**Kick-off: humanoid serving tray robot**

Restaurant owners ask us for a waiter that guests remember. It is a standing human figure with head, arms and legs, on wheels, which holds a serving tray before it. Staff load it and choose a table; it drives there, speaks and returns. We build to order, about 60 a year, and each owner wants his own colours and small changes to the figure.

**Tray**
- Rated load 50 kg, usual load 10 kg.
- Takes a 350 x 270 mm serving tray or a 280 mm plate.
- Top edge 950 to 1,200 mm above the floor.
- A spill must not reach the electrics.

**Room and mass**
- Passes a 750 mm gap and turns on the spot within a 950 mm circle, fully laden.
- 1,400 to 1,750 mm tall.
- At most 50 kg empty, so that two people can lift it up a step.

**Driving**
- 0.8 m/s on hard indoor floors.
- Stops within 300 mm on the level with the rated load.
- Climbs ramps of 1 in 12 and holds there without power.
- With the usual load, crosses floor strips 10 mm high.
- Follows the magnetic strip laid in the restaurant, and stops for people and chairs.

**Power and safety**
- 24 V, to suit the charging docks; 10 hours a charge, driving half the time.
- Emergency stop for the 22 mm hole of IEC 60947-5-1. Staff must be able to wheel a stopped robot away.

**Service**
- Battery, electronics and wheels are changed in the restaurant, with the figure standing.
- Kitchens have mice: no cable outside.

We have the shop of any small machine builder: welding, turning, milling, sheet work, painting and assembly. Suppliers nearby cast, forge, mould, extrude, spin, laminate, print and form in metal, plastic and rubber, and make circuit boards.

The designer's answer:

## What 50 kg at arm's length does

The load is 490 N, held ahead of the body on a base that must pass a 750 mm gap. I size for 100 kg in all: the 50 kg limit plus the load.

- Ramp of 1 in 12: 100 x 9.81 x 0.083 = 81 N along the slope.
- Tray 258 mm ahead of the spine: 490 x 0.258 = 126 N m at the spine.
- Stop from 0.8 m/s, with the load high and forward: the case that can tip the robot.

## Getting the tray back over the wheels

| Choice | Option | Result |
|---|---|---|
| Arms | Driven elbows | Each holds 245 N x 0.315 m = 77 N m all shift, for a movement that nobody asks for |
| | **Fixed steel arms** | No holding power |
| Stance | Upright legs | Tray's middle 38 mm ahead of the front axle; every load lightens the rear wheels |
| | **Legs leaning back** | Tray's middle 31 mm behind the front axle |
| Drive | Two driven front wheels, rear castors | Turns about the front axle; the tail sweeps 2 x (175 + 324) = 998 mm, over the limit |
| | Two driven middle wheels, castors fore and aft | Castors 175 mm ahead take 82% of the tray load, unbraked |
| | **Four driven wheels** | All tyres drive and brake, but they scrub in turns |
| Figure's skin | Laminated in moulds | 27 shapes need moulds, and an owner's change needs a new one |
| | **Printed resin** | A change is a new file |

The legs lean 8 degrees, toward 40 degrees behind inboard. Over their height this carries the spine 69 mm back and narrows the stance from 188 mm a side at the feet to 105 at the hips. The base is 641 mm across.

## Wheels that carry, brake and turn

Each wheel is a bought 5.5 inch hub motor with a 140 mm tyre, 3.5 N m rated and 10 N m peak, with a spring-applied brake of 4 N m in front and 0.5 N m at the rear. There is no reducer.

- Speed: 110 rpm gives 0.81 m/s.
- Climbing: 4 x 3.5 / 0.07 = 200 N rated, against 81 N.
- Holding: the front brakes alone give 2 x 4 / 0.07 = 114 N. Should one of them fail, (4 + 2 x 0.5) / 0.07 = 71 N is left, too little to stop or hold it laden on the ramp. So at each start both front motors push together with 3.5 N m against their closed brakes, and if a wheel turns, the robot refuses to drive. Staff are also told not to leave it on a ramp loaded.
- Turning: laden, a front wheel carries about 310 N. At a friction of 0.5 its tyre slides at 0.5 x 310 x 0.07 = 11 N m, just over the motor's peak. That is marginal, and the 350 mm wheelbase, longer than the 320 mm track, makes it worse. The front motors need a higher peak, with drivers to match; how high has to be worked out for the grippiest floor.

Each axle's flats lie in a milled carrier that slides on two 12 mm shafts. The tray puts 91% of its load on the front axle, 223 N a wheel. Each front wheel's two springs give 13.6 N/mm together and take the first 3 mm. Rubber bump stops then add 100 N/mm, so the front sinks about 4.6 mm. Springs soft enough to keep four wheels down unladen would sink too far without the rubber.

Two 75 mm rollers stand 87 mm ahead of the front axle and 5.5 mm off the floor. The full load just brings them down. In a hard stop they take weight from the braked wheels and run on, so the braking eases before the robot tips. It tips at 1.9 m/s2, or at 1.6 with the load high and forward. With 4 N m on all four wheels I estimate 1.5 m/s2 of braking, which is too close to the last. The front brakes alone give 114 / 100 = 1.14 m/s2, which leaves them hardly any time to fall. With 0.5 N m on each rear wheel, all four give (2 x 4 + 2 x 0.5) / 0.07 = 129 N, or 1.29 m/s2 at most. The rear motors are marked, so that none ends up in front. The drivers are set to brake no wheel harder than its own brake does, the stronger front motors included.

## A steel skeleton under a thin skin

The skin carries none of the load, which runs mainly through these:

- Tray deck, 2 mm sheet with 30 mm lips: 490 x 0.536 / 8 = 33 N m, about 31 MPa, or twice that with the load all in the middle; 5052 yields at about 160.
- Forearm bars, 40 x 20 x 1.5: 77 N m at the elbow gives about 47 MPa.
- Spine, 50 x 30 x 2: 126 N m gives about 45 MPa at its vent hole.
- Leg tubes, 40 x 2: 63 N m each at the hip gives about 30 MPa.

S235 yields at 235 MPa, which leaves these steel tubes a factor of about five for jolts. With a serving tray at one end of the well, 80 mm off centre, one arm takes 0.5 + 80 / 536 = 65% of the load, and its factor falls to about four. The 8 mm hip plate has only about two: between leg and beam, 63 N m twists it with 63,000 / (0.3 x 50 x 8²) = 66 MPa of shear. The shoulder bar, 30 x 30 x 2, is bent and twisted where 13 mm key holes pass through it, and still has to be worked out there. The bolted joints at hips and shoulders are left to the proof load. The legs stand on a 10 mm top plate, so the base cover carries none of the figure's weight.

## Pieces, materials and processes

| Pieces | Material, process | What that asks of the shape |
|---|---|---|
| Figure's shells, hatch, lamp ring | Resin, printed and painted | 2.5 mm walls on the figure, bonded brass inserts, no feather edges |
| Base cover | PA6, rotationally moulded | 3 mm wall for knocks; openings routed afterwards; wide screw holes in the bottom plate, for shrinkage |
| Tray pan | ABS, vacuum formed | Sides drafted 3 degrees, well 5, round edges |
| Visor, lamp dome | Acrylic, vacuum formed | Even sheet, trimmed edge |
| Ear lenses | Acrylic, turned | Round |
| Bottom plate, guards, battery bay, tray deck and bottom, head bracket | Aluminium 5052, laser cut, most folded | Bend radius equal to the thickness |
| Top plate, posts, carriers, axle caps | Aluminium 6061, cut, sawn or milled | Carrier's fits cut in one set-up |
| Skeleton | S235, sawn tube and laser-cut plate, welded | Foot soles faced after welding |
| Spring shafts | Hardened steel, turned and ground | A spigot at each end |
| Springs; stops; sleeves | Spring steel, coiled; rubber and acetal tube, sawn | Plain lengths |
| Cover lugs | PA12, sintered | Back follows the cover |

## Eyes, power and the stop

A lidar in the tray's front and an ultrasonic ranger in the base watch ahead; two infrared sensors look 39 degrees to each side. A magnetic sensor reads the strip through the bottom plate. The ranger also deters rodents.

The pack is 24 V, 40 Ah: 960 Wh. Electronics take about 35 W. Driving adds 43 W for the lifted brakes and about 30 W for traction. At half duty, ten hours take about 720 Wh.

One contact of the stop button opens the drive contactor. The other drops the drivers' enable line, and the brakes fall. A release button on the back feeds the brakes from the battery while it is held.

Leads for the screen climb behind the left leg tube and those for the buttons behind the right. The lidar's lead runs inside the left arm. Motor leads leave through the hollow axles, with a loop for the springs' travel. Foam strips seal lamp, hatch and feet, and the tray pan is one skin from well to rim.

## Built upward, served where it stands

1. Shafts, carriers with wheels, and battery bay go on the bottom plate; the top plate closes them.
2. The cover is lowered on. The leg frames pass through it, each on two loose screws, and their shells slide on.
3. The torso frame drops on the leg caps' pilots, one in a slot. The foot screws are tightened, then the hip screws, by a key through the shoulder bar.
4. Torso shells, arms, tray and head follow. The chest's back closes last, once its screen is wired.
5. Most of the base's electronics go in through the 224 mm lamp opening, and the battery through its hatch. Both come out the same way, and wheels drop out below once the base is jacked up.

## Against the brief

| Target | Verdict |
|---|---|
| 50 kg load | Deck, hip plate and the tubes listed above hold by calculation, the shoulder bar isn't shown yet; proof load to be tested |
| Serving tray or plate | Met, but closely: the well is 516 x 280 mm at its floor, which is flat over 271 mm from front to back; a 280 mm plate fits because its rim stands higher, where the sides flare |
| Tray height | Met: 1,076 mm, between 950 and 1,200 |
| 750 mm gap | Met without skids: 641 wide, 648 long; they may add (750 - 641) / 2 = 54 mm a side at most |
| Turn within 950 mm, laden | Missed when laden: the motors' peak falls short. About 860 mm round the base's centre; laden, the turning point shifts forward, so to be tested with stronger ones |
| 1,400 to 1,750 mm tall | Met: 1,559 mm |
| 50 kg empty | The pieces add up to about 46 kg, more than the 40 kg of kindred robots; to be weighed, with stronger motors, skids and any ballast, for which 4 kg is left |
| 0.8 m/s | 0.81 at 110 rpm, only 1% over; to be tested laden, on a low battery and with the stronger motors, which must turn as fast |
| Stop within 300 mm | 0.81² / (2 x 1.29) = 0.25 m, or up to 0.81² / (2 x 1.14) = 0.29 m if the rear wheels come off the floor, and 8 mm more for each 0.01 s that the brakes take to fall. That leaves them 0.056 s, or 0.015 s in the second case: their maker must state the time, and if it is longer, quicker ones are needed; to be tested with the load forward |
| Ramp 1 in 12 | Drive and brakes suffice by calculation, as long as both front brakes work; a laden stop downhill may take 0.81² / (2 x (1.29 - 0.81)) = 0.68 m, or up to 0.81² / (2 x (1.14 - 0.81)) = 1.0 m if the rear wheels come off the floor, unless it goes down slower, to be tested, as is the ramp's foot, which the rollers meet before the wheels, and where, with the rear springs 3 mm down, a skid 13 mm off the floor, as the strips ask, would touch from 12 x (13 - 3) = 120 mm behind the rear axle, so one further back must sit higher |
| 10 mm strips | 18 mm clear under the dock contacts, and the skids must clear the strip with the springs down, but the rollers must climb it; to be tested. With 50 kg, strips need a bevel |
| Magnetic strip, obstacles | Sensors provided; to be tested |
| 24 V; 10 hours | Voltage met; hours to be tested |
| Emergency stop, wheeling away | Met while the battery has charge: 22.3 mm hole, release button. With a dead pack the brakes stay shut, so they need a hand release too, not in the model yet |
| Spills | Seals provided; to be tested |
| Service standing, no outside cable | Met for the battery, 140 x 120 mm through a 188 x 130 hatch, for the electronics that pass the lamp opening, and for the cables; changing the other electronics is to be tried. For a wheel the base is jacked up about 140 - 30 = 110 mm, and a stand that keeps the figure from tipping is still to be designed |
| 60 a year, owners' changes | Processes suit; not costed |

Two weak spots remain. Unladen, a sideways push of about 46 x 9.81 x 0.16 / 1.03 = 70 N at the tray lifts the wheels on the side that it comes from. From the front, 2 x (310 - 223) x 0.35 / 1.03 = 59 N is enough. A guest who leans on it could bring it down, so it needs skids at its sides and back, just clear of a 10 mm strip; a sum must still show how far out, and whether ballast must help. And I know of no stock lidar in an M18 barrel, nor a ranger with rodent deterrent in M24; both need a supplier or a housing. The rear motors, with their weaker brake springs, are a special order too.

Not yet in the model that follows:

- Skids: no release without them.
- Stronger front motors: no release before the laden turn has been tested with them.
- A hand release on the brakes, to wheel the robot away with a dead pack.
- A stand that keeps the figure from tipping while a wheel is changed.

design.py (build123d, millimetres) builds the pieces and their assembly, and ends with product, the parts list, where each made piece names the folder of its shop programs. Its other words: bodies: what moves as one, the first standing still; joins: how the copies of a body hold; joints: a tree, each at 0 in the pose drawn; flexible: thin and springy; stops: copies that meet at the end of a range; rolls: how it runs on the floor; springs: their two ends; cables: drawn only; order: each copy with the way it comes from, and how far; show: about six seconds of the product at work; along: threaded on before the wire is fixed; carries: the load of its use; yearly: how many are made in a year; spec: the ratings, loads, sizes and flows of such a product; turn: leaves its place by turning; drives: what moves each axis; tools: tool points with their payload. Part 1 of 5:

FILE: design.py
"""Humanoid serving tray robot: a rigid figure with a fixed tray, on a base with four sprung, driven wheels."""

import functools
import math

from build123d import *


# The robot faces -y, so its own left is +x. The figure's shells share one origin, on the floor under the spine.
FOOT_Y = 45  # the feet stand behind the base's centre
WALL = 2.5  # of the figure's shells
BOND = 0.15  # bond line between shells, rims and lenses
FRAME_BOND = 0.2  # bond line round the arms' tubes, which are masked from paint there
SEAM = 0.3  # between shells that don't touch
FEATHER = 3  # chamfer that leaves a land where a shell's wall is cut at a flat angle, on its inner side
SWAY = 1  # between shells that the laden skeleton moves against each other
GASKET_W, GASKET_T, GASKET_GAP = 5, 3, 2  # foam strip that keeps spills out under lamp, hatch and feet, and the gap that it fills
EDGE_BREAK, THIN_EDGE_BREAK = 0.3, 0.2  # on the cut edges of bottom plate and tray bottom, which hands meet
CLEAR = {3: 3.4, 4: 4.5, 5: 5.5, 6: 6.6, 8: 9}  # clearance holes, ISO 273 medium
PITCH = {3: 0.5, 4: 0.7, 5: 0.8, 6: 1, 8: 1.25, 10: 1.5}  # coarse threads, ISO 261
CORE = {3: 2.5, 4: 3.3, 5: 4.2, 6: 5, 8: 6.8, 10: 8.5}  # their tap drills
CLINCH = {3: (4.2, 6.3, 1.5), 4: (5.4, 7.9, 2), 5: (6.4, 8.7, 2)}  # self-clinching nuts: shank, body and height
INSERT_L, INSERT_PLAY = {3: 6, 4: 8}, 0.1  # knurled brass inserts, bonded in
BOSS_D = 13  # round an M4 screw or insert
BOSS_FLOOR = 5  # under a sunk head

# Base cover: a flat deck, a crown, a shoulder, and a belly that tucks in. It is round
RIM_Z = 30
DECK_Z = 258
DECK_R = 125
CROWN_R = 400
CROWN_ANGLE = 14
SHOULDER_R = 130
BELLY_R = 400
WIDEST_R = DECK_R + (CROWN_R - SHOULDER_R) * math.sin(math.radians(CROWN_ANGLE)) + SHOULDER_R
WIDEST_Z = DECK_Z - CROWN_R + (CROWN_R - SHOULDER_R) * math.cos(math.radians(CROWN_ANGLE))
COVER_WALL = 3
LAMP_HOLE = 224  # the electrics go in and come out through it
FOOT_HOLE = 86
OPENING_R = 10  # corners of the routed openings
PORT_Z = 120
PORT_ANGLE = 39
INFRARED = (26, 22)  # bezel and thread
DETERRENT = (31, 24)
SWITCH = (28, 22)  # main switch
SWITCH_ANGLE = 180
INLET, INLET_ANGLE = (28, 22), 170  # charging socket
LUG_R, LUG_ANGLES = 290, (75, 160, -160, -75)  # where the cover is screwed down
LUG_W, LUG_H, LUG_PLAY = 36, 28, 0.1
LUG_SCREW_Z = 52  # a screw through the cover's wall draws each lug's curved back against it
LUG_HOLE, LUG_WASHER = 10, (16, 4.3, 1.2)  # wide, for the moulding's shrinkage
DOME_H, DOME_CROWN_R, DOME_ANGLE, DOME_EDGE_R, DOME_DRAFT = 46, 300, 20, 30, 10
TAPE_R, TAPE_W, TAPE_T = 123.5, 6, 1  # elastic bond under the dome
LAMP_RING_T, LAMP_RING_PLAY, LAMP_BAR_T, LAMP_BOSS_D = 2.5, 0.8, 3, 8  # the ring that carries dome and lamp board
LAMP_RING_Z = DECK_Z + GASKET_GAP + LAMP_RING_T  # its top
LAMP_HOOK, LAMP_HOOK_PLAY = (30, 6, 3), 0.1  # at its front: width, reach under the deck, and thickness
LAMP_EARS, LAMP_EAR_W = [(76, 109), (-76, 109)], 12  # behind the dome, for its two screws
HATCH_HOLE = (188, 130)  # over the battery
HATCH_LAP, HATCH_T = 7, 3
HATCH_SCREW_X = 84
PAD_D, PAD_T, PAD_SQUEEZE, PAD_GAP = 20, 10, 1.5, 110  # foam between hatch and battery

# Wheels and suspension
TRACK, WHEELBASE = 320, 350
TYRE_D, TYRE_W = 140, 46
RIM_D = 116
AXLE_Z = TYRE_D / 2
AXLE_D, AXLE_FLATS, AXLE_BORE = 17, 14, 8
CARRIER = (32, 92, 40)
CARRIER_X = TRACK / 2 - 44
CAP_SQUEEZE = 0.5  # the axle stands this far out of its slot
CARRIER_Z = AXLE_Z - AXLE_FLATS / 2 + CAP_SQUEEZE
SLOT_W = AXLE_D + 0.1
AXLE_CAP = (32, 42, 10)
CAP_SCREWS = (20, 29)
CAP_THREAD = 14
SHAFT_D, SHAFT_PLAY, SHAFT_GAP, SHAFT_THREAD = 12, 0.06, 66, 15  # d8
SPIGOT_D, SPIGOT_L, SPIGOT_PLAY, SPIGOT_LEAD = 9, 2.5, 0.04, 0.3  # on both ends of a shaft; f8 in H7
FOLLOWER_SLOT, FOLLOWER_HOLE = (9.1, 10), 9.5  # below and above: the second shaft of a pair takes its place from the carrier
TOMMY_D, TOMMY_Z = 4, 100  # a cross hole to hold a shaft by
BUSH_OD, BUSH_L, BUSH_FLANGE, BUSH_WALL = 14, 12, 20, 1
DROOP, BUMP_FREE, BUMP = 4, 3, 6  # from the unladen ride height: down to the droop stop, up to the bump stop, and up until that is squeezed firm
BUFFER_D, BUFFER_WALL, BUMP_STOP_L = 18, 3.5, 16  # rubber tube of 60 Shore A, stretched 1 over the shaft; a bump stop gives 50 N/mm
BUMP_SLEEVE_WALL = 2.5
SPRING_D, SPRING_COILS, SPRING_SAG = 27, 4, 4.8  # the unladen robot floats on its springs, and compresses them by the sag
FRONT_WIRE, REAR_WIRE = 2.5, 2.8  # 6.8 and 11 N/mm; the rated load sinks the front by 4.7, on springs and bump stops together

# Two anti-tip rollers ahead of the front wheels. They meet the floor under the rated load, run freely in a stop, and lift the nose over sills.
ROLLER_D, ROLLER_W, ROLLER_HUB, ROLLER_WEB = 75, 20, 30, 6
ROLLER_SLEEVE, ROLLER_PLAY = (14, 24), 0.04  # the inner rings of two 6900 bearings with their spacer, and their play on the axle
ROLLER_X, ROLLER_Y, ROLLER_GAP = 53, -262, 5.5
ROLLER_Z = ROLLER_GAP + ROLLER_D / 2
ROLLER_PIN, ROLLER_PIN_HEAD, ROLLER_PIN_THREAD = (10, 25), (16, 7, 5), 13  # ISO 7379: shoulder; head, its height and key; length of the M8
ROLLER_POST, ROLLER_POST_SCREWS, ROLLER_AHEAD = (12, 30), 16, 5  # flat bar between the plates; the axle lies ahead of its middle
ROLLER_POST_X, ROLLER_POST_Y = ROLLER_X + (ROLLER_PIN[1] + ROLLER_POST[0]) / 2, ROLLER_Y + ROLLER_AHEAD

# Chassis
FLOOR_Z, FLOOR_T, FLOOR_R = 31, 3, 300
FLOOR_TOP = FLOOR_Z + FLOOR_T
ARCH_W, ARCH_Y, LOBE_Y = TYRE_W + 12, WHEELBASE / 2 - TYRE_D / 2 - 3, 130  # the wheels' notches, and how far the plate runs on beside them
AXLE_WAY_X, AXLE_WAY_W = CARRIER_X - CARRIER[0] / 2 - 4, AXLE_CAP[1] + 3  # a wheel drops out through this, with its cap
KEY_HOLE = 16  # under the outer foot screws
SIDE_WINDOW, SIDE_WINDOW_X = (96, 170), 156  # air for the drivers, and a way to the inner foot screws
TOP_Z, TOP_T = 160, 10
TOP_TOP = TOP_Z + TOP_T
TOP_OUTLINE = [(58, -222), (58, -275), (86, -275), (134, -222), (234, -45), (234, 125), (134, 125), (134, 222), (99, 222), (99, 134)]  # the left half, from the front
TOP_WINDOW = (198, 306, -45)  # over the electrics: width, length, centre
POST_AF, POST_X, POST_YS = 14, 220, (-30, 112)
GUARD_X, GUARD_Y, GUARD_H, GUARD_T = (94, 196), 99, 122, 1  # between each wheel and the leads
GUARD_WING, GUARD_FLANGE, GUARD_SCREW_XS = 60, 16, (125, 175)
CLIP_AT = (140, -175)  # holds an infrared sensor's lead on the top plate
SHAFT_L = TOP_Z - FLOOR_TOP
SPRING_L = TOP_Z - CARRIER_Z - CARRIER[2]
BUMP_SLEEVE_L = SPRING_L - BUSH_WALL - BUMP_FREE - BUMP_STOP_L
DROOP_STOP_L = CARRIER_Z - BUSH_WALL - DROOP - FLOOR_TOP

# Electrics on the bottom plate: centre, size, and the spacing of the screws, which lie under the lamp's opening
FLANGE_T = 2
DRIVER_X, DRIVER, DRIVER_SCREWS = 82, (31, 150, 97), (0, 140)  # on edge
COMPUTER_AT, COMPUTER, COMPUTER_SCREWS = (0, -36), (130, 92, 36), (120, 60)
CONVERTER_AT, CONVERTER, CONVERTER_SCREWS = (-20.5, 45), (88, 62, 28), (78, 0)
CONTACTOR_AT, CONTACTOR, CONTACTOR_SCREWS = (45, 45), (40, 66, 48), (0, 56)
BRAKE_RELAY_AT, BRAKE_RELAY, BRAKE_RELAY_SCREWS = (-12, 94), (72, 30, 50), (62, 0)
BUS_FUSE_AT, BUS_FUSE = (46, 92), (36, 14, 22)  # beside the contactor, for the thin lead that leaves its output
TRACK_SENSOR_Y, TRACK_SENSOR, TRACK_SENSOR_SCREWS, TRACK_WINDOW = -209, (170, 26, 12), (150, 0), (130, 12)  # it looks down through the plate
DOCK_Y, DOCK, DOCK_SCREWS = 274, (110, 26, 11), (90, 0)
LEAD_HOLE, DOCK_LEAD = 20, (25, DOCK_Y)  # its plugs pass up through the plate
BATTERY_Y, BATTERY = 200, (140, 120, 170)
FUSE_Y, FUSE = -14, (84, 34, 16)  # stuck on the battery's lid, under the hatch
BAY_T, BAY_PLAY, BAY_H, BAY_RETURN = 1.5, 0.5, 166, 16
BAY_FOOT, BAY_TOP, BAY_SCREWS = (22, 110), (21, 30), 84
BAY_X = BATTERY[0] / 2 + BAY_PLAY
BOARD_T = 1.6
CONTROL_Y, CONTROL_BOARD, CONTROL_SCREWS = -145, (120, 90), (110, 80)
SLED, SLED_Y, SLED_SCREWS = (124, 108, 1.5), -138, [(25, -92), (-25, -92)]  # the board comes out on it
STANDOFF_D, STANDOFF_L = 4.2, 12
LAMP_BOARD_D, LAMP_SCREWS, LAMP_BOARD_Z = 150, (90, 50), 252  # it hangs under the lamp ring; z of its top

# Steel skeleton
LEG_D, LEG_WALL, LEG_PLAY = 40, 2, 0.3  # the leg's shells slide on with this play a side
LEG_LEAN, LEG_TURN = 8, 40  # a leg leans so far, toward so many degrees behind inboard: that brings the tray's middle inside the wheelbase
LEG_IN, LEG_BACK = (math.tan(math.radians(LEG_LEAN)) * share(math.radians(LEG_TURN)) for share in (math.cos, math.sin))  # for each mm of height
LEG_SCREWS = {"foot": 122, "shin": 300, "knee": 474, "thigh": 580}  # along the tube, on the side that it leans to
LEG_SLOT = 2  # the shells' holes are longer by this
LEG_X = 188  # at the foot flange
PLATE_T = 8
FOOT_FLANGE, FOOT_SCREWS = 80, 60
LEG_Z = TOP_TOP + PLATE_T
HIP_Z = 955
LEG_RISE = HIP_Z - PLATE_T - LEG_Z
HIP_X, SET_BACK = LEG_X - LEG_RISE * LEG_IN, LEG_RISE * LEG_BACK
FIGURE_Y = FOOT_Y + SET_BACK  # the spine
LEG_CAP_D, LEG_PLUG, HIP_PILOT, HIP_PLAY = 37, (35.5, 3), (14, 6), 0.2  # a leg cap's plug in the tube, and its pilot in the hip plate
HIP_SLOT = 6  # the right pilot's hole is longer by this, for the legs' spacing
HIP_WASHER, HIP_KEY_HOLE = (25, 10.5, 4), 13  # DIN 7349; the hip screws' key comes down through the shoulder bar
LEAD_Y = 31  # the harness runs this far behind a leg tube's axis
TIE_AT, TIE_W, TIE_T = 40, 4.8, 1.3  # a cable tie, this far up a leg tube
HIP_PLATE, HIP_WINDOW = (246, 50, 8), (120, 18)
BOX, BOX_WALL = 30, 2  # square tube of shoulder bar, neck post and arm posts
BOX_INNER_R = 1
HIP_BEAM_W, HIP_BEAM_L, HIP_BEAM_WALL = 40, 172, 3
SPINE_W = 50
SPINE_Z = HIP_Z + HIP_PLATE[2] + BOX
SHOULDER_Z, SHOULDER_X = 1231, 175  # the bar's axis and its ends
SHOULDER_PLATE, SHOULDER_SCREWS, SHOULDER_PLATE_Z = (60, 46, 6), (45, 30), 1229
PIN_D, PIN_L, PIN_WALL, PIN_TAPER, PIN_SLOT = 4, 16, 0.8, 0.75, 0.48  # ISO 8752; two spring pins between the screws clock each arm
ARM_PLATE_T = 5
RIVET_NUT_HOLE, RIVET_NUT_HEAD, CAP_FLOOR = 6, (9, 1), 4  # M4, behind the arm post, for the shoulder cap
ARM_X = SHOULDER_X + SHOULDER_PLATE[2] + ARM_PLATE_T + BOX / 2
ARM_LEAN, POST_ENDS, POST_BEVEL = 18, (-246, 16), 30  # the upper arms lean back, and hold the tray close; a post's ends, from the shoulder
FOREARM_BAR, FOREARM_WALL, FOREARM_SPLAY, ARM_LEAD_Z = (40, 20), 1.5, 25, 1195
HAND_X, HAND_BAR_L, HAND_BAR_HOLE = 268, 265, 9  # the bars inside the tray; their wide holes take up the weldments' errors
NECK_Z = 1314
NECK_PLATE, NECK_SCREWS, NECK_SEAT = (58, 58, 6), 44, 3.5
NECK_POST_L = NECK_Z - WALL - NECK_PLATE[2] - SHOULDER_Z - BOX / 2
TAB_T, TAB_W, TAB_END = 3, 20, 10
CHEST_TAB_X, CHEST_TAB_L = 128, 16
WAIST_TAB_L, WAIST_TAB_ZS = 54, (1030, 1085)
CHEST_SCREWS = [(s * CHEST_TAB_X, SHOULDER_Z + up * (BOX / 2 + CHEST_TAB_L)) for s in (1, -1) for up in (1, -1)]
WAIST_SCREWS = [(s * (SPINE_W / 2 + WAIST_TAB_L), z) for s in (1, -1) for z in WAIST_TAB_ZS]
PELVIS_SCREWS = [(s * 40, HIP_Z + HIP_PLATE[2] - WAIST_TAB_L) for s in (1, -1)]  # on two more waist tabs, under the hip beam

# Tray: a moulded pan with a well, on a deck that rests on the two hand bars
TRAY = (590, 326, 92)  # at its lower edge
TRAY_Y, TRAY_Z = -258, 984  # centre, ahead of the spine, and underside
TRAY_DRAFT, TRAY_CORNER_R, TRAY_EDGE_R = 3, 15, 5  # its sides flare
WELL, WELL_DRAFT, WELL_CORNER_R, WELL_EDGE_R = (516, 280), 5, 20, 5  # at its floor; it takes a 280 plate or a 350 x 270 serving tray
PAN_T, DECK_T, BOTTOM_T = 2.5, 2, 1
DECK_PLAY, DECK_LIP_CUT = 3, 18  # the deck's lips end this near the hand bars, and their corners are cut off for the lidar's lead
DECK, DECK_LIP = (2 * HAND_X + FOREARM_BAR[1], 196), (2 * (HAND_X - DECK_PLAY) - FOREARM_BAR[1], 30)
BOTTOM, BOTTOM_LIP, BOTTOM_CORNER_R = (TRAY[0] - 8, TRAY[1] - 8), (480, 8), TRAY_CORNER_R - 4
TRAY_TAPE, TRAY_TAPE_GAP = (460, 19), 80
TRAY_SCREWS, TRAY_WASHER = (2 * HAND_X, 150), (15, 5.3, 1)
TRAY_NOTCH = (36, 44, HAND_X - 4)  # width, height and middle: a bar and the lidar's lead pass the back wall
TRAY_FEET = (544, 286)
LIDAR, LIDAR_Z = (24, 18), 1007  # bezel and M18 x 1 thread
HAND_SCREW_YS = (-130, -290)
WRIST_Y, WRIST_GAP = -93, 2
FOREARM_Z = TRAY_Z + BOTTOM_T + FOREARM_BAR[0] / 2
DECK_Z0 = BOTTOM_T + FOREARM_BAR[0]  # this and the next, from the tray's underside
WELL_Z = DECK_Z0 + DECK_T + TAPE_T + PAN_T
ELBOW_Y = (SHOULDER_PLATE_Z - FOREARM_Z) * math.tan(math.radians(ARM_LEAN))  # where the axes of upper arm and forearm cross
FOREARM_L = (HAND_X - ARM_X) / math.sin(math.radians(FOREARM_SPLAY))

# Skins. A row is: height, x from, x to, y from, y to
FOOT = ((205, 139, 242, -151, 66, 2.6, 3.6), (240, 137, 239, -148, 65, 2.6, 3.6), (268, 135, 235, -139, 61, 2.6, 3.2), (292, 134, 231, -120, 56, 2.5, 2.8),
        (313, 136, 226, -88, 52, 2.4, 2.4), (327, 139, 222, -57, 47, 2.2, 2.2), (335, 142, 219, -40, 44, 2.2, 2.2))
LEG = tuple((*row, 2.2, 2.2) for row in (
    (320, 145, 217, -37, 43), (349, 143, 216, -36, 42), (390, 139, 214, -36, 44), (432, 132, 213, -38, 48), (474, 123, 213, -40, 56), (510, 116, 215, -42, 60),
    (549, 111, 213, -44, 57), (578, 110, 207, -45, 51), (603, 107, 201, -46, 47), (664, 95, 198, -50, 50), (700, 83, 198, -56, 56), (740, 71, 198, -62, 62),
    (780, 60, 197, -67, 68), (819, 50, 192, -70, 71), (859, 44, 182, -69, 71), (897, 41, 169, -66, 69), (943, 40, 146, -60, 64)))
ARM = ((-235, 176, 242, -31, 31, 3, 3), (-192, 174, 246, -33, 33, 3, 3), (-145, 170, 246, -36, 36, 2.7, 2.7), (-98, 167, 244, -39, 40, 2.4, 2.6),  # along the arm from the elbow
       (-49, 164, 243, -41, 60, 2.4, 2.6), (0, 165, 241, -42, 43, 2.5, 2.5), (40, 164, 238, -44, 39, 2.5, 2.6), (85, 161, 235, -47, 38, 2.6, 2.8),
       (125, 165, 232, -48, 38, 3, 3), (185, 166, 232, -42, 47, 3.2, 3.4))
SHOULDER_CAP = tuple((*row, 2.6, 2.6) for row in (
    (1162, 130, 227, -45, 45), (1185, 118, 241, -51, 51), (1200, 112, 246, -53, 53), (1214, 110, 248, -54, 54), (1228, 110, 246, -53, 53), (1242, 112, 239, -49, 49),
    (1253, 118, 226, -43, 43), (1261, 130, 204, -31, 31), (1265, 150, 178, -12, 12)))
KNEECAP = ((18, 106, 196, 576, 668, 2.6, 4), (40, 108, 193, 574, 663, 2.5, 4), (52, 113, 189, 578, 659, 2.4, 3.6), (59, 124, 178, 591, 651, 2.3, 2.8), (62, 148, 154, 618, 625, 2, 2))  # forward; x; z
HAND = ((90, 246, 316, 972, 1038, 3, 3), (130, 262, 316, 972, 1039, 3, 3), (200, 268, 314, 972, 1041, 3, 3), (261, 270, 312, 972, 1048, 3.2, 3.2), (296, 275, 309, 970, 1055, 4, 4),
        (317, 277, 307, 964, 1058, 5, 5), (371, 281, 304, 964, 1058, 6, 6), (419, 285, 301, 964, 1058, 7, 7))
THUMB = ((211, 288, 308, 1022, 1038, 2, 2), (246, 280, 311, 1030, 1058, 2.2, 2.2), (286, 280, 306, 1047, 1070, 2.4, 2.4), (319, 282, 302, 1053, 1072, 2.4, 2.4), (329, 287, 297, 1061, 1069, 2, 2))
# These stand on the middle plane, and give a half width in place of the two x.
PELVIS = ((823, 22, -18, 18, 2.2, 2.2), (826, 44, -38, 40, 2.2, 2.3), (836, 64, -58, 60, 2.2, 2.3), (856, 89, -76, 79, 2.1, 2.4), (883, 112, -87, 90, 2.1, 2.4),
          (913, 128, -89, 92, 2.1, 2.5), (943, 136, -87, 89, 2.2, 2.6), (972, 135, -84, 85, 2.3, 2.6), (1000, 126, -79, 79, 2.5, 2.6))
WAIST = ((990, 128, -80, 80, 2.4, 2.6), (1010, 114, -74, 73, 2.3, 2.5), (1038, 106, -72, 70, 2.2, 2.4), (1085, 106, -76, 71, 2.1, 2.4), (1096, 107, -78, 72, 2, 2.4),
         (1103, 118, -82, 76, 2, 2.4), (1119, 127, -87, 81, 1.95, 2.4), (1142, 140, -92, 85, 2, 2.4), (1162, 150, -95, 88, 2.05, 2.45))
BUST = ((1040, 111, -82, 77, 1.9, 2.4), (1090, 119, -87, 80, 1.9, 2.4), (1119, 132, -92, 85, 1.95, 2.4), (1142, 145, -97, 89, 2, 2.4), (1165, 156, -101, 93, 2.1, 2.5),
        (1200, 166, -106, 96, 2.3, 2.6), (1226, 170, -109, 95, 2.5, 2.6), (1234, 170, -108, 94, 2.55, 2.6), (1252, 169, -96, 88, 2.6, 2.6), (1266, 163, -83, 80, 2.5, 2.5),
        (1276, 144, -71, 72, 2.3, 2.3), (1284, 114, -62, 65, 2.1, 2.1), (1287, 76, -56, 58, 2, 2), (1292, 62, -52, 54, 2, 2), (1299, 58, -52, 53, 2, 2),
        (1307, 62, -57, 57, 2, 2), (1319, 79, -76, 72, 2, 2))
HELMET = tuple((*row, 2, 2) for row in (
    (1311, 66, -58, 58), (1320, 103, -91, 89), (1337, 135, -119, 117), (1367, 159, -138, 136), (1415, 167, -145, 144), (1465, 159, -136, 136), (1498, 138, -117, 118),
    (1528, 104, -88, 90), (1549, 61, -52, 53), (1559, 18, -16, 16)))

# Where the skins are cut into pieces
ANKLE_Z, KNEE_Z, PELVIS_Z, WAIST_TOP = 332, 664, 995, 1154
KNEE_SLOPE, HIP_SLOPE, CAP_SLOPE = 30, 51.5, 32
KNEE_LOW_Z, HIP_CUT_Z, LEG_TOP = 600, 872, LEG_Z + LEG_RISE
ANKLE_CUT = Plane.XY.offset(ANKLE_Z)
KNEE_LOW = Plane(Location((0, (KNEE_LOW_Z - LEG_TOP) * LEG_BACK, KNEE_LOW_Z), (KNEE_SLOPE, 0, 0)))
KNEE_HIGH = Plane.XY.offset(KNEE_Z)
HIP_CUT = Plane(Location((104, (HIP_CUT_Z - LEG_TOP) * LEG_BACK, HIP_CUT_Z), (0, -HIP_SLOPE, 0)))
CAP_CUT = Plane(Location((172, 0, 1220), (0, CAP_SLOPE, 0)))
FLANK_X = 164  # the chest's flat sides
ANKLE_BARREL, ANKLE_AT, ANKLE_DISC = (88, 110), (186, 12 - SET_BACK, 279), (50, 116)  # diameter and length
HIP_RING, HIP_BORE = (75, 76, 20), 100  # half axes and thickness
COLLAR_T, COLLAR_L, PEG_D, PEG_L, PEG_Y = 3, 14, 5, 5, -29
ELBOW_R, ARM_SPLAY = 52, 23
SADDLES, LEAD_NOTCH = (70, 130), 11  # along the forearm bar, and the way for the lidar's lead beside it
CHEST_EDGE = [(200, 1150), (147, 1148), (112, 1119), (75, 1107), (39, 1079), (0, 1052)]
BACK_EDGE = [(200, 1150), (147, 1148), (112, 1122), (0, 1122)]
NECKLINE, NECKLINE_Y, THROAT_Z = (107, 74), -12, 1299
NECK_TOP, NECK_TOP_Y = (68, 62), -1.5  # half axes and middle of the upright land that ends the neck's flare under the helmet
FINGERS = 4

# On the back
SCREEN, SCREEN_BODY, SCREEN_SCREWS = (186, 116, 6), (164, 98, 26), (174, 84)
SCREEN_Y, SCREEN_Z, POD_EDGE = 101, 1192, 5
PANEL, PANEL_Y, PANEL_Z, PANEL_T = (134, 88), 77, 1054, 4
SPEAKER_AT, SPEAKER_SCREWS, SPEAKER_GAP = (-33, 1054), 42, 5
STOP_AT, STOP_THREAD = (33, 1070), 22
BUTTON_AT, RELEASE_AT, BUTTON_THREAD = (18, 1028), (48, 1028), 19  # power, and the brakes' release

# Head
HELMET_SPLIT, HELMET_FLANGE = 48, 11
HELMET_SCREWS = [(s * x, z) for s in (1, -1) for x, z in ((141, 1400), (86, 1514))]
VISOR_TOP, VISOR_TOP_R, VISOR_LOW, VISOR_LOW_R, VISOR_CORNER_R = 1524, 147, 1361, 380, 56
VISOR_Y = -90  # its flat edge
RIM_W, RIM_PROUD, RIM_DEEP, RIM_LEDGE = 9, 1, 7, 5
RIM_LIP_BREAK, RIM_LEDGE_Z = 1, 1405  # chamfer on the lip's edge round the visor; where the ledge ends
CAMERA_Z, CAMERA_Y, CAMERA_D = 1346, -127, 12
CAMERA_L, CAMERA_HEAD, CAMERA_THREAD, CAMERA_SEAT = 30, 8, 10, 22
EAR_Z, EAR_X, EAR_D, EAR_TIP_D, EAR_L = 1408, 155, 84, 62, 24
EAR_FLOOR, EAR_BOSS_D = 7, 8
EAR_MOUTH, EAR_BOARD_D, EAR_BOARD_Z, EAR_SCREWS, EAR_LEAD_HOLE = 55, 50, 5, 36, 20
LENS_D, LENS_T, LENS_SPIGOT = 66, 4.5, 2.5
SOUND_HOLE, SOUND_HOLES, MICROPHONE_R = 4, 6, 7.5
BRACKET_T, BRACKET_Y, BRACKET_W = 3, -62, 100
BRACKET_Z = NECK_Z + NECK_SEAT
BRACKET_OUTLINE = [(BRACKET_W / 2, 1325), (58, 1327), (127, 1358), (127, 1372), (96, 1388), (96, 1484)]
BRACKET_SCREWS = [(s * x, z) for s in (1, -1) for x, z in ((45, 1336), (119, 1364))]
FACE, FACE_Z, FACE_SCREWS = (192, 96, 14), 1436, (170, 70)  # P3 module of 64 x 32 dots
NECK_LEAD_Y = 42

# Bought parts
HEADS = {3: (5.5, 2.5), 4: (7, 3), 5: (8.5, 4), 6: (10, 5), 8: (13, 6), 10: (16, 8)}  # ISO 4762: head and key
BUTTON_HEADS = {4: (7.6, 2.2, 2.5), 5: (9.5, 2.75, 3)}  # ISO 7380: head, its height, and key
FLANGE_HEAD, FLANGE_RIM = (10, 6.6), (14.2, 1.1)  # DIN 6921 M6: across flats and height; flange and its edge
CLINCH_SHANK = 0.9
HUB_W, HUB_WALL, MAGNET_RING, AIR_GAP, CORE_W = 42, 3, 6, 0.8, 20  # 5.5 inch hub motor
BEARING_D, BEARING_W, BEARING_RACE = 35, 10, 22.8  # 6003
BRAKE_D, BRAKE_H, BRAKE_GAP, BRAKE_CAP = 82, 18, 0.5, 2  # its spring-applied brake, under a cap on the outer side
AXLE_END = CARRIER_X - CARRIER[0] / 2 - TRACK / 2  # from the wheel's middle
BEZEL_H, PORT_DEEP, RING_NUT = 3, 12, (3, 4)  # the nut's wall and height
LIDAR_DEEP, SWITCH_DEEP, INLET_DEEP, TAB_L = 22, 28, 24, 8
PLUG, PLUG_H = (14, 9), 8  # a keyed socket with its plug
SMALL_PLUG, SMALL_PLUG_H = (7, 4.5), 6  # JST GH, on the back of a barrel; it passes the barrel's nut
SLEEVE_D, SLEEVE_HOLE, SLEEVE_BORE, SLEEVE_L = 19, 16, 13, 9  # through the head bracket
CLIP_D, CLIP_W, CLIP_T, CLIP_BEND, CLIP_GAP, CLIP_HOLE, CLIP_SCREW, CLIP_END = 3, 10, 1.2, 1, 0.2, 4.4, 9.5, 14.5
STOP_COLLAR, STOP_HEAD, STOP_RISE, STOP_TRAVEL, STOP_NECK, STOP_DEEP, STOP_BLOCK = (29.5, 11), (40, 19), 39, 5, 13, 47, (10, 38)
POWER_HEAD, POWER_KEY, POWER_TRAVEL, POWER_DEEP, POWER_TAB = (22, 2), 14.5, 2.5, 30, 7
SPEAKER_W, SPEAKER_CUT, SPEAKER_TRAY, SPEAKER_SHEET, SPEAKER_MAGNET, SPEAKER_POLE = 52, 48, 18, 0.8, (40, 20, 8), 3

# Sockets on the units and boards, about their middles
DRIVER_PLUGS = {"front": (0, -52), "bus in": (0, -33), "bus out": (0, -17), "brakes": (0, 0), "plus": (0, 17), "minus": (0, 33), "rear": (0, 52)}
COMPUTER_PLUGS = {"power": (-36, 32), "network": (36, 32), "button": (-36, 0), "serial": (20, -32)}
CONVERTER_PLUGS = {"plus": (0, 18), "minus": (-20, 18), "screen": (20, 18), "24 V": (14, -18), "computer": (-14, -18)}
CONTACTOR_PLUGS = {"in": (9, 10), "precharge": (-9, 10), "out": (9, -10), "coil": (-9, -10)}
BRAKE_RELAY_PLUGS = {"left in": (17, -7), "left out": (17, 7), "right in": (-17, -7), "right out": (-17, 7), "release": (0, 7), "minus": (0, -7)}
FUSE_PLUGS = {"in": (-22, 0), "release": (-3, 0), "drives": (16, -8), "controls": (16, 8), "charge": (33, -8)}
BUS_FUSE_PLUGS = {"in": (-9, 0), "out": (9, 0)}
BATTERY_PLUGS = {"plus": (-40, -46), "right minus": (-12, -46), "left minus": (6, -46), "charge minus": (36, -46)}
SCREEN_PLUGS = {"power": (-56, -30), "network": (-36, -30), "lidar": (-68, -8), "speaker": (33, -30), "face": (-10, 30), "camera": (10, 30), "left ear": (-40, 30), "right ear": (40, 30)}
CONTROL_PLUGS = {"24 V": (-43, 36), "stop": (-29, 36), "coil": (-16, 36), "precharge": (-5.5, 36), "bus": (7.5, 36), "serial": (23, 36), "lamp": (40, 36),
                 "right infrared": (-38, -36), "deterrent": (-12, -36), "track": (12, -36), "left infrared": (38, -36)}
TRACK_PLUG = (26, 0)
LAMP_PLUG = (20, -36)  # under the board

UP, DOWN = (Align.CENTER, Align.CENTER, Align.MIN), (Align.CENTER, Align.CENTER, Align.MAX)
BACKWARD = Plane(origin=(0, 0, 0), x_dir=(-1, 0, 0), z_dir=(0, 1, 0))  # seen from behind
LEG_TUBES = [Location((s * LEG_X, -SET_BACK, LEG_Z), (0, 0, turn)) * Rot(0, -LEG_LEAN, 0) for s, turn in ((1, -LEG_TURN), (-1, 180 + LEG_TURN))]  # each leans toward its own -x
LEG_AXIS = LEG_TUBES[0] * Rot(0, 0, LEG_TURN)  # up the left tube, with y to the back
LEG_HOLES = {name: Location((-LEG_D / 2, 0, along), (0, -90, 0)) for name, along in LEG_SCREWS.items()}  # on a tube; z points out, x along it
LEANING = Location((0, 0, SHOULDER_PLATE_Z), (ARM_LEAN, 0, 0))  # z runs up the arm posts
FOREARM_AXIS = Location(Plane((ARM_X, ELBOW_Y - BOX / 2 / math.cos(math.radians(ARM_LEAN)), FOREARM_Z), x_dir=(0, 0, 1), z_dir=Vector(0, -1, 0).rotate(Axis.Z, FOREARM_SPLAY)))
HAND_AXIS = FOREARM_AXIS * Location((0, 0, FOREARM_L), (-FOREARM_SPLAY, 0, 0))
PALM = Plane((TRAY[0] / 2, 0, TRAY_Z), x_dir=(0, 1, 0), z_dir=Vector(1, 0, 0).rotate(Axis.Y, -TRAY_DRAFT))  # the tray's left side


def grid(size, at=(0, 0)):
    """The corners of a rectangle; two points if one side is 0."""
    return [(at[0] + x, at[1] + y) for y in sorted({-size[1] / 2, size[1] / 2}) for x in sorted({-size[0] / 2, size[0] / 2})]


def both_sides(points):
    """A half outline, and its mirror image on the way back."""
    return [*points, *[(-x, y) for x, y in reversed(points) if x]]


CORNERS = [(1, -1), (-1, -1), (1, 1), (-1, 1)]  # front left, front right, rear left, rear right
SHAFTS = [at for sx, sy in CORNERS for at in grid((0, SHAFT_GAP), (sx * CARRIER_X, sy * WHEELBASE / 2))]
MASTERS, FOLLOWERS = ([at for at in SHAFTS if (abs(at[1]) > WHEELBASE / 2) == outer] for outer in (True, False))
POSTS = [(s * POST_X, y) for s in (1, -1) for y in POST_YS]
LUGS = [(LUG_R * math.sin(math.radians(angle)), -LUG_R * math.cos(math.radians(angle))) for angle in LUG_ANGLES]
FOOT_BOLTS = [at for s in (1, -1) for at in grid((FOOT_SCREWS, FOOT_SCREWS), (s * LEG_X, FOOT_Y))]
ROLLER_POSTS = [(s * ROLLER_POST_X, ROLLER_POST_Y) for s in (1, -1)]
ROLLER_HEADS = [at for post in ROLLER_POSTS for at in grid((0, ROLLER_POST_SCREWS), post)]  # the posts' screws from above
ROLLER_FEET = ROLLER_HEADS[1::2]  # and from below
HIP_BOLTS = grid((2 * HIP_X, 0))
SHOULDER_PINS = grid((SHOULDER_SCREWS[0], 0))
GUARD_SCREWS = [(sx * x, sy * (GUARD_Y + GUARD_FLANGE / 2 + GUARD_T)) for sx, sy in CORNERS for x in GUARD_SCREW_XS]
CLIP_SCREWS = both_sides([(CLIP_AT[0], CLIP_AT[1] + CLIP_SCREW)])
UNIT_SCREWS = [*grid(DRIVER_SCREWS, (DRIVER_X, 0)), *grid(DRIVER_SCREWS, (-DRIVER_X, 0)), *grid(COMPUTER_SCREWS, COMPUTER_AT), *grid(CONVERTER_SCREWS, CONVERTER_AT),
               *grid(CONTACTOR_SCREWS, CONTACTOR_AT), *grid(BRAKE_RELAY_SCREWS, BRAKE_RELAY_AT)]
BAY_FEET = grid((2 * HATCH_SCREW_X, BAY_SCREWS), (0, BATTERY_Y))
TRACK_BOLTS, DOCK_BOLTS = grid(TRACK_SENSOR_SCREWS, (0, TRACK_SENSOR_Y)), grid(DOCK_SCREWS, (0, DOCK_Y))
CONTROL_POSTS = grid(CONTROL_SCREWS, (0, CONTROL_Y))


# ---------------------------------------------------------------- sculpted skins

def eased(rows, count):
    """Rows at even steps, on curves that pass through the given ones and never overshoot them."""
    steps = [math.hypot(b[0] - a[0], max(abs(v - u) for u, v in zip(a[1:5], b[1:5]))) for a, b in zip(rows, rows[1:])]
    rates = [[(v - u) / h for u, v in zip(a, b)] for a, b, h in zip(rows, rows[1:], steps)]
    slopes = [rates[0], *([2 * p * q / (p + q) if p * q > 0 else 0 for p, q in zip(a, b)] for a, b in zip(rates, rates[1:])), rates[-1]]
    out = []
    for i in range(count):
        s, k = i * sum(steps) / (count - 1), 0
        while k < len(steps) - 1 and s > steps[k]:
            s, k = s - steps[k], k + 1
        t, h = s / steps[k], steps[k]
        out.append([(1 + 2 * t) * (1 - t) ** 2 * a + t * (1 - t) ** 2 * h * p + t * t * (3 - 2 * t) * b + t * t * (t - 1) * h * q
                    for a, b, p, q in zip(rows[k], rows[k + 1], slopes[k], slopes[k + 1])])
    return out


def ring(z, x0, x1, y0, y1, front, back, count=20):
    """Points round one row, from the back."""
    points = []
    for k in range(count):
        angle = 2 * math.pi * (k + 0.5) / count
        u, v = -math.sin(angle), math.cos(angle)
        full = back if v > 0 else front
        r = (abs(u) ** full + abs(v) ** full) ** (-1 / full)
        points.append(Vector((x0 + x1 + r * u * (x1 - x0)) / 2, (y0 + y1 + r * v * (y1 - y0)) / 2, z))
    return points


def forward(point):
    """Lays a skin's rows one ahead of the other."""
    return Vector(point.X, -point.Z, point.Y)


def raked(point):
    """Lays a skin's rows along the leg."""
    return point + Vector(0, min(point.Z - LEG_TOP, 0) * LEG_BACK, 0)


def bent(point):
    """Leans a straight arm back, bends it forward at the elbow, and splays the forearm."""
    lean, sweep = math.radians(ARM_LEAN), math.radians(90 + ARM_LEAN)
    share, up, ahead = min(max(-point.Z / (ELBOW_R * sweep), 0), 1), max(point.Z, 0), max(-point.Z - ELBOW_R * sweep, 0)
    angle, r = share * sweep - lean, ELBOW_R + point.Y
    y = ELBOW_Y - ELBOW_R * math.tan(sweep / 2) + r * math.cos(angle) - ahead - up * math.sin(lean)
    splay = (ELBOW_Y - y) * math.tan(math.radians(ARM_SPLAY)) * math.sin(share * math.pi / 2) ** 2
    return Vector(point.X + splay, y, FOREARM_Z + ELBOW_R - r * math.sin(angle) + up * math.cos(lean))


SECTIONS = {FOOT: (14, raked), LEG: (34, raked), ARM: (23, bent), SHOULDER_CAP: (16, None), KNEECAP: (12, lambda point: raked(forward(point))), HAND: (24, forward), THUMB: (12, forward),
            PELVIS: (20, raked), WAIST: (28, None), BUST: (56, None), HELMET: (24, None)}


@functools.cache
def skin(rows, inset=0):
    """A smooth solid lofted through rows; with an inset, the room that a wall of that thickness leaves in it."""
    count, lay = SECTIONS[rows]
    rows = [row if len(row) == 7 else (row[0], -row[1], *row[1:]) for row in rows]
    rings, sections = [[lay(p) if lay else p for p in ring(*row)] for row in eased(rows, count)], []
    for i, points in enumerate(rings):
        below, above = rings[max(i - 1, 0)], rings[min(i + 1, count - 1)]
        moved = [p - (points[(j + 1) % len(points)] - points[j - 1]).cross(above[j] - below[j]).normalized() * inset for j, p in enumerate(points)]
        if i in (0, count - 1):  # the ends stay flat
            axis = (points[5] - points[0]).cross(points[10] - points[0]).normalized()
            level = sum(p.dot(axis) for p in moved) / len(moved)
            moved = [p + axis * (level - p.dot(axis)) for p in moved]
        sections.append(Wire([Edge.make_spline(moved, periodic=True, parameters=list(range(len(moved) + 1)))]))
    return Solid.make_loft(sections)


def mirrored(left):
    with BuildPart() as right:
        add(left)
        mirror(about=Plane.YZ, mode=Mode.REPLACE)
    return right.part


def folded(corners, t, r):
    """The section of a folded sheet: its outside runs through the corners, turning left."""
    outer = [Vector(c) for c in corners]
    normals = [(b - a).normalized().rotate(Axis.Z, 90) for a, b in zip(outer, outer[1:])]
    inner = [p + (m + n) * (t / (1 + m.dot(n))) for p, m, n in zip(outer, [normals[0], *normals], [*normals, normals[-1]])]
    with BuildSketch() as section:
        with BuildLine():
            FilletPolyline(*outer, radius=r + t)
            FilletPolyline(*inner, radius=r)
            Line(outer[0], inner[0])
            Line(outer[-1], inner[-1])
        make_face()
    return section.sketch


def tapped(d, depth):
    """A blind tapped hole, down from the origin: its thread, then the rest of the tap drill and its point."""
    drilled = depth + 3 * PITCH[d]
    with BuildPart() as hole:
        with BuildSketch(Plane.XZ):
            Polygon((0, 0), (d / 2, 0), (d / 2, -depth), (CORE[d] / 2, -depth), (CORE[d] / 2, -drilled), (0, -drilled - 0.3 * CORE[d]), align=None)
        revolve(axis=Axis.Z)
    return hole.part


def insert_hole(d, play=INSERT_PLAY):
    """For an insert, down from the origin."""
    return Solid.make_cylinder((d + 1 + play) / 2, INSERT_L[d] + 2, Plane.XY.rotated((180, 0, 0)))


def drawn_plate(size, corner, holes=(), d=0):
    """A flat plate about the origin, standing on z = 0."""
    with BuildPart() as plate:
        with BuildSketch():
            RectangleRounded(size[0], size[1], corner)
            with Locations(*holes):
                Circle(d / 2, mode=Mode.SUBTRACT)
        extrude(amount=size[2])
    return plate.part


def box_tube(w, h, length, start=0, wall=BOX_WALL):
    with BuildPart() as tube:
        with BuildSketch(Plane.XY.offset(start)):
            RectangleRounded(w, h, BOX_INNER_R + wall)
            RectangleRounded(w - 2 * wall, h - 2 * wall, BOX_INNER_R, mode=Mode.SUBTRACT)
        extrude(amount=length)
    return tube.part


def round_tube(d, wall, length):
    with BuildPart() as tube:
        Cylinder(d / 2, length, align=UP)
        Cylinder(d / 2 - wall, length, align=UP, mode=Mode.SUBTRACT)
    return tube.part


# ---------------------------------------------------------------- base cover

@functools.cache
def base_form(inset=0, low=RIM_Z):
    """The cover's outside down to low; with an inset, a surface that far inside it."""
    with BuildPart() as solid:
        with BuildSketch(Plane.XZ):
            with BuildLine():
                crown = JernArc((DECK_R, DECK_Z - inset), (1, 0), CROWN_R - inset, -CROWN_ANGLE)
                shoulder = JernArc(crown @ 1, crown % 1, SHOULDER_R - inset, CROWN_ANGLE - 90)
                belly = JernArc(shoulder @ 1, shoulder % 1, BELLY_R - inset, -math.degrees(math.asin((WIDEST_Z - low) / (BELLY_R - inset))))
                Polyline(belly @ 1, (0, low), (0, DECK_Z - inset), crown @ 0)
            make_face()
        revolve(axis=Axis.Z)
    return solid.part


def dome_form(inset=0, low=0):
    """A crown, a round edge, and a drafted skirt down to low."""
    with BuildPart() as solid:
        with BuildSketch(Plane.XZ):
            with BuildLine():
                crown = JernArc((0, DOME_H - inset), (1, 0), DOME_CROWN_R - inset, -DOME_ANGLE)
                edge = JernArc(crown @ 1, crown % 1, DOME_EDGE_R - inset, DOME_ANGLE + DOME_DRAFT - 90)
                foot = ((edge @ 1).X + ((edge @ 1).Y - low) * math.tan(math.radians(DOME_DRAFT)), low)
                Polyline(edge @ 1, foot, (0, low), crown @ 0)
            make_face()
        revolve(axis=Axis.Z)
    return solid.part


def port(angle, z=PORT_Z):
    """On the belly, so many degrees from the front; z points out."""
    tilt = math.degrees(math.asin((WIDEST_Z - z) / BELLY_R))
    return Rot(0, 0, angle) * Location((0, BELLY_R - WIDEST_R, WIDEST_Z), (90 + tilt, 0, 0)) * Pos(0, 0, BELLY_R)


def lug_screws(*angles):
    return [port(angle, LUG_SCREW_Z) for angle in angles]


PORTS = [(PORT_ANGLE, INFRARED[1]), (-PORT_ANGLE, INFRARED[1]), (0, DETERRENT[1]), (SWITCH_ANGLE, SWITCH[1]), (INLET_ANGLE, INLET[1])]
PORT_PLAY = 0.5


def make_base_cover():
    with BuildPart() as cover:
        add(base_form())
        add(base_form(COVER_WALL, 0), mode=Mode.SUBTRACT)
        with BuildSketch(Plane.XY.offset(DECK_Z)):
            Circle(LAMP_HOLE / 2)
            with Locations(*LAMP_EARS):
                Circle(RIVET_NUT_HOLE / 2)
            with Locations((LEG_X, FOOT_Y), (-LEG_X, FOOT_Y)):
                RectangleRounded(FOOT_HOLE, FOOT_HOLE, OPENING_R)
            with Locations((0, BATTERY_Y)):
                RectangleRounded(*HATCH_HOLE, OPENING_R)
        extrude(amount=TOP_Z - DECK_Z, mode=Mode.SUBTRACT)
        for angle, thread in PORTS:
            with Locations(port(angle)):
                Cylinder((thread + PORT_PLAY) / 2, 4 * COVER_WALL, mode=Mode.SUBTRACT)
        with Locations(*lug_screws(*LUG_ANGLES)):
            Cylinder(CLEAR[4] / 2, 4 * COVER_WALL, mode=Mode.SUBTRACT)
    return cover.part


def make_cover_lug():
    """Screwed inside the belly, at a hole that is set out from the deck; the bottom plate is screwed to it. On the base's axis."""
    with BuildPart() as lug:
        with BuildSketch(Plane.YZ):
            Polygon(*[(-LUG_R - out, FLOOR_TOP + up) for out, up in ((30, 0), (-8, 0), (-8, 13), (7, LUG_H), (30, LUG_H))], align=None)
        extrude(amount=LUG_W / 2, both=True)
        add(base_form(COVER_WALL + LUG_PLAY), mode=Mode.INTERSECT)
        with Locations(Location((0, -LUG_R, FLOOR_TOP), (180, 0, 0)), *[at * Pos(0, 0, -COVER_WALL) for at in lug_screws(0)]):
            add(insert_hole(4, 0), mode=Mode.SUBTRACT)  # as the heat-set inserts leave them
    return lug.part


def gasket(outer, inner):
    """Foam strip, stuck on the cover between two outlines; drawn as it is before it is squeezed."""
    with BuildPart() as strip:
        add(outer)
        add(base_form(-GASKET_T), mode=Mode.INTERSECT)
        add([base_form(), inner], mode=Mode.SUBTRACT)
    return strip.part


@functools.cache
def make_left_foot_gasket():
    return gasket(Pos(0, FIGURE_Y) * skin(FOOT), Pos(0, FIGURE_Y) * skin(FOOT, GASKET_W))


def make_right_foot_gasket():
    return mirrored(make_left_foot_gasket())


def hatch_prism(lap):
    with BuildPart() as prism:
        with BuildSketch(Plane.XY.offset(TOP_Z)):
            with Locations((0, BATTERY_Y)):
                RectangleRounded(HATCH_HOLE[0] + 2 * lap, HATCH_HOLE[1] + 2 * lap, OPENING_R + lap)
        extrude(amount=DECK_Z)
    return prism.part


def make_hatch_gasket():
    return gasket(hatch_prism((HATCH_LAP + GASKET_W) / 2), hatch_prism((HATCH_LAP - GASKET_W) / 2))


def make_lamp_dome():
    with BuildPart() as dome:
        add(dome_form())
        add(dome_form(WALL, -1), mode=Mode.SUBTRACT)
    return dome.part

def make_lamp_ring():
    """Makes one lid of dome and lamp board. Its hook goes under the deck at the front, and two screws at the back draw it down on its gasket."""
    spigot, under = LAMP_HOLE / 2 - LAMP_RING_PLAY, DECK_Z - COVER_WALL
    with BuildPart() as lid:
        with BuildSketch(Plane.XY.offset(LAMP_RING_Z)):
            Circle(TAPE_R)
            for ear in LAMP_EARS:
                SlotCenterPoint(Vector(ear) * 0.92, ear, LAMP_EAR_W)
            Circle(spigot - WALL, mode=Mode.SUBTRACT)
        extrude(amount=-LAMP_RING_T)
        with BuildSketch(Plane.XY.offset(LAMP_RING_Z)):  # the spigot, and two bars for the board
            Circle(spigot)
            Circle(spigot - WALL, mode=Mode.SUBTRACT)
            with GridLocations(0, LAMP_SCREWS[1], 1, 2):
                Rectangle(LAMP_HOLE, LAMP_BAR_T)
            Circle(spigot, mode=Mode.INTERSECT)
        extrude(amount=under - LAMP_RING_Z)
        with BuildSketch(Plane.YZ):  # the hook
            root, tip, top = 1.5 - spigot, -spigot - LAMP_HOOK[1], under - LAMP_HOOK_PLAY
            low, back = top - LAMP_HOOK[2], root + 2 * WALL
            Polygon((root, LAMP_RING_Z), (root, top), (tip + 2, top), (tip, top - 1), (tip, low), (back, low), (back, LAMP_RING_Z), align=None)
        extrude(amount=LAMP_HOOK[0] / 2, both=True)
        with Locations(*[(x, y, LAMP_RING_Z) for x, y in LAMP_EARS]):
            Cylinder(RIVET_NUT_HEAD[0] / 2, LAMP_RING_Z - DECK_Z - RIVET_NUT_HEAD[1], align=DOWN)
            Hole(CLEAR[4] / 2)
        with Locations(*[(x, y, LAMP_BOARD_Z) for x, y in grid(LAMP_SCREWS)]):
            Cylinder(LAMP_BOSS_D / 2, LAMP_RING_Z - LAMP_BOARD_Z, align=UP)
            add(insert_hole(3), rotation=(180, 0, 0), mode=Mode.SUBTRACT)
    return lid.part


def make_lamp_gasket():
    return round_tube(2 * TAPE_R - GASKET_W, GASKET_W, GASKET_T)


HATCH_SCREWS = grid((2 * HATCH_SCREW_X, 0), (0, BATTERY_Y))
HATCH_FLOOR, RIB_T, RIB_PLAY = 4, 3, 0.8
PADS, PAD_Z = grid((PAD_GAP, 0), (0, BATTERY_Y)), FLOOR_TOP + BATTERY[2] + PAD_T - PAD_SQUEEZE


def make_battery_hatch():
    """Lies on its gasket; two bosses reach down to the bay. Two foam pads press the battery down, and two ribs catch it in a jolt."""
    seat = FLOOR_TOP + BAY_H
    with BuildPart(mode=Mode.PRIVATE) as inside:
        with Locations(*[(x, y, seat) for x, y in HATCH_SCREWS]):
            Cylinder(BOSS_D / 2, DECK_Z - seat, align=UP)
        with Locations(*[(x, y, FLOOR_TOP + BATTERY[2] + RIB_PLAY) for x, y in PADS]):
            Box(RIB_T, BATTERY[1] - 20, DECK_Z - seat, align=UP)
        with Locations(*[(x, y, PAD_Z) for x, y in PADS]):
            Box(PAD_D, PAD_D + 2, PAD_T, align=DOWN, mode=Mode.SUBTRACT)
            Cylinder(PAD_D / 2, RIB_T, align=UP)
        add(base_form(-GASKET_GAP - HATCH_T / 2), mode=Mode.INTERSECT)
    with BuildPart() as hatch:
        add(hatch_prism(HATCH_LAP))
        add(base_form(-GASKET_GAP - HATCH_T), mode=Mode.INTERSECT)
        add(base_form(-GASKET_GAP), mode=Mode.SUBTRACT)
        add(inside.part)
        with Locations(*[(x, y, DECK_Z) for x, y in HATCH_SCREWS]):
            CounterBoreHole(CLEAR[4] / 2, 4, DECK_Z - seat - HATCH_FLOOR)
    return hatch.part


# ---------------------------------------------------------------- chassis

def rounded(half, r):
    """A symmetric outline with round corners."""
    with BuildSketch() as outline:
        Polygon(*both_sides(half), align=None)
        fillet(outline.vertices(), r)
    return outline.sketch


def make_bottom_plate():
    """The wheels come out from below, with the cover and the figure left on."""
    with BuildPart() as plate:
        with BuildSketch():
            Circle(FLOOR_R)
            for sx, sy in CORNERS:
                with Locations((sx * TRACK / 2, sy * (ARCH_Y + FLOOR_R / 2))):
                    RectangleRounded(ARCH_W, FLOOR_R, OPENING_R, mode=Mode.SUBTRACT)
                with Locations((sx * (TRACK + FLOOR_R) / 2, sy * (LOBE_Y + FLOOR_R / 2))):
                    Rectangle(FLOOR_R, FLOOR_R, mode=Mode.SUBTRACT)
                with Locations((sx * (AXLE_WAY_X + TRACK / 2) / 2, sy * WHEELBASE / 2)):
                    RectangleRounded(TRACK / 2 - AXLE_WAY_X, AXLE_WAY_W, 5, mode=Mode.SUBTRACT)
            with GridLocations(2 * SIDE_WINDOW_X, 0, 2, 1):
                RectangleRounded(*SIDE_WINDOW, OPENING_R, mode=Mode.SUBTRACT)
            with Locations(*grid((2 * ROLLER_X, 0), (0, ROLLER_Y - ROLLER_D / 2))):
                RectangleRounded(ROLLER_PIN[1], 2 * ROLLER_D + 2, 4, mode=Mode.SUBTRACT)
            with Locations((0, TRACK_SENSOR_Y)):
                SlotOverall(*TRACK_WINDOW, mode=Mode.SUBTRACT)
            with Locations((POST_X + 38, 30), (-POST_X - 38, 30), (0, BATTERY_Y)):
                with GridLocations(16, 0, 3, 1):
                    SlotOverall(80, 8, rotation=90, mode=Mode.SUBTRACT)  # vents
            with Locations(*FOLLOWERS):
                SlotOverall(*FOLLOWER_SLOT[::-1], rotation=90, mode=Mode.SUBTRACT)
            for places, d in ((POSTS + ROLLER_FEET, CLEAR[6]), (LUGS, LUG_HOLE), (TRACK_BOLTS + DOCK_BOLTS, CLEAR[4]), (UNIT_SCREWS + SLED_SCREWS + BAY_FEET, CLINCH[4][0]), ([DOCK_LEAD], LEAD_HOLE),
                              ([(x, y) for x, y in FOOT_BOLTS if abs(x) > LEG_X], KEY_HOLE)):
                with Locations(*places):
                    Circle(d / 2, mode=Mode.SUBTRACT)
        extrude(amount=FLOOR_T)
        with Locations(*[(x, y, FLOOR_T) for x, y in MASTERS]):
            CounterSinkHole(SPIGOT_D / 2, SPIGOT_D / 2 + SPIGOT_LEAD, counter_sink_angle=90)  # H7
    return plate.part


def make_board_sled():
    """Carries the control board, and reaches back to two screws under the lamp's opening."""
    with BuildPart() as sled:
        with BuildSketch():
            with Locations((0, SLED_Y)):
                RectangleRounded(*SLED[:2], 4)
            for places, d in ((SLED_SCREWS, CLEAR[4]), (CONTROL_POSTS, STANDOFF_D)):
                with Locations(*places):
                    Circle(d / 2, mode=Mode.SUBTRACT)
        extrude(amount=SLED[2])
    return sled.part


@functools.cache
def make_left_wheel_guard():
    """Hangs from the top plate at the front left wheel; turned round, it serves the rear right."""
    inner, outer = GUARD_X
    with BuildPart() as guard:
        with BuildSketch(Plane.XY.offset(TOP_Z - GUARD_H)):
            add(folded([(outer, -GUARD_Y), (inner, -GUARD_Y), (inner, -GUARD_Y - GUARD_WING)], GUARD_T, GUARD_T))
        extrude(amount=GUARD_H - 4 * GUARD_T)
        with BuildSketch(Plane.YZ.offset(outer)):
            add(folded([(-GUARD_Y, TOP_Z - 8), (-GUARD_Y, TOP_Z), (-GUARD_Y - GUARD_FLANGE, TOP_Z)], GUARD_T, GUARD_T))
        extrude(amount=inner + 8 - outer)
        with Locations(*[(x, y, TOP_Z) for x, y in GUARD_SCREWS[:2]]):
            Cylinder(CLEAR[4] / 2, GUARD_T, align=DOWN, mode=Mode.SUBTRACT)
    return guard.part


def make_right_wheel_guard():
    return mirrored(make_left_wheel_guard())


def top_plate_outline():
    with BuildSketch() as outline:
        add(rounded(TOP_OUTLINE, OPENING_R))
        with Locations((0, TOP_WINDOW[2])):
            RectangleRounded(*TOP_WINDOW[:2], 2 * OPENING_R, mode=Mode.SUBTRACT)
        with Locations(*[(s * LEG_X, FOOT_Y + LEAD_Y + 3) for s in (1, -1)]):
            SlotOverall(26, 18, mode=Mode.SUBTRACT)  # the harness goes up the legs here
    return outline.sketch


def make_top_plate():
    with BuildPart() as plate:
        with BuildSketch():
            add(top_plate_outline())
            for places, d in ((POSTS + ROLLER_HEADS, CLEAR[6]), (FOLLOWERS, FOLLOWER_HOLE), (FOOT_BOLTS, CLEAR[8]), (GUARD_SCREWS + CLIP_SCREWS, 4)):
                with Locations(*places):
                    Circle(d / 2, mode=Mode.SUBTRACT)
        extrude(amount=TOP_T)
        with Locations(*[Location(at, (180, 0, 0)) for at in MASTERS]):
            CounterSinkHole(SPIGOT_D / 2, SPIGOT_D / 2 + SPIGOT_LEAD, counter_sink_angle=90)  # H7
    return plate.part


POST_THREAD = 13


def make_hexagon_post():
    with BuildPart() as post:
        with BuildSketch():
            RegularPolygon(POST_AF / 2, 6, major_radius=False)
        extrude(amount=SHAFT_L)
        with Locations((0, 0, SHAFT_L), Rot(180, 0, 0)):
            add(tapped(6, POST_THREAD), mode=Mode.SUBTRACT)
    return post.part


def make_roller_post():
    """Leads an anti-tip roller's load up into the top plate."""
    with BuildPart() as post:
        Box(*ROLLER_POST, SHAFT_L, align=UP)
        with Locations(*[(x, y, SHAFT_L) for x, y in grid((0, ROLLER_POST_SCREWS))], Location((0, ROLLER_POST_SCREWS / 2, 0), (180, 0, 0))):
            add(tapped(6, POST_THREAD), mode=Mode.SUBTRACT)
        with Locations(Location((0, -ROLLER_AHEAD, ROLLER_Z - FLOOR_TOP), (0, 90, 0))):
            Hole(8 / 2)  # M8
    return post.part


LEAD_IN = 0.5


def make_spring_shaft():
    """Stands on its shoulders, with a spigot in each plate."""
    with BuildPart() as shaft:
        Cylinder((SHAFT_D - SHAFT_PLAY) / 2, SHAFT_L, align=UP)
        chamfer(shaft.edges().filter_by(GeomType.CIRCLE), SPIGOT_LEAD)
        with Locations((0, 0, SHAFT_L), Rot(180, 0, 0)):
            Cylinder((SPIGOT_D - SPIGOT_PLAY) / 2, SPIGOT_L, align=UP)
        chamfer([shaft.edges().sort_by(Axis.Z)[k] for k in (0, -1)], SPIGOT_LEAD)
        with Locations((0, 0, SHAFT_L + SPIGOT_L), Location((0, 0, -SPIGOT_L), (180, 0, 0))):
            add(tapped(6, SHAFT_THREAD), mode=Mode.SUBTRACT)
        with Locations(Location((0, 0, TOMMY_Z), (90, 0, 0))):
            Cylinder(TOMMY_D / 2, SHAFT_D, mode=Mode.SUBTRACT)
    return shaft.part


SLOT_H = AXLE_FLATS - CAP_SQUEEZE
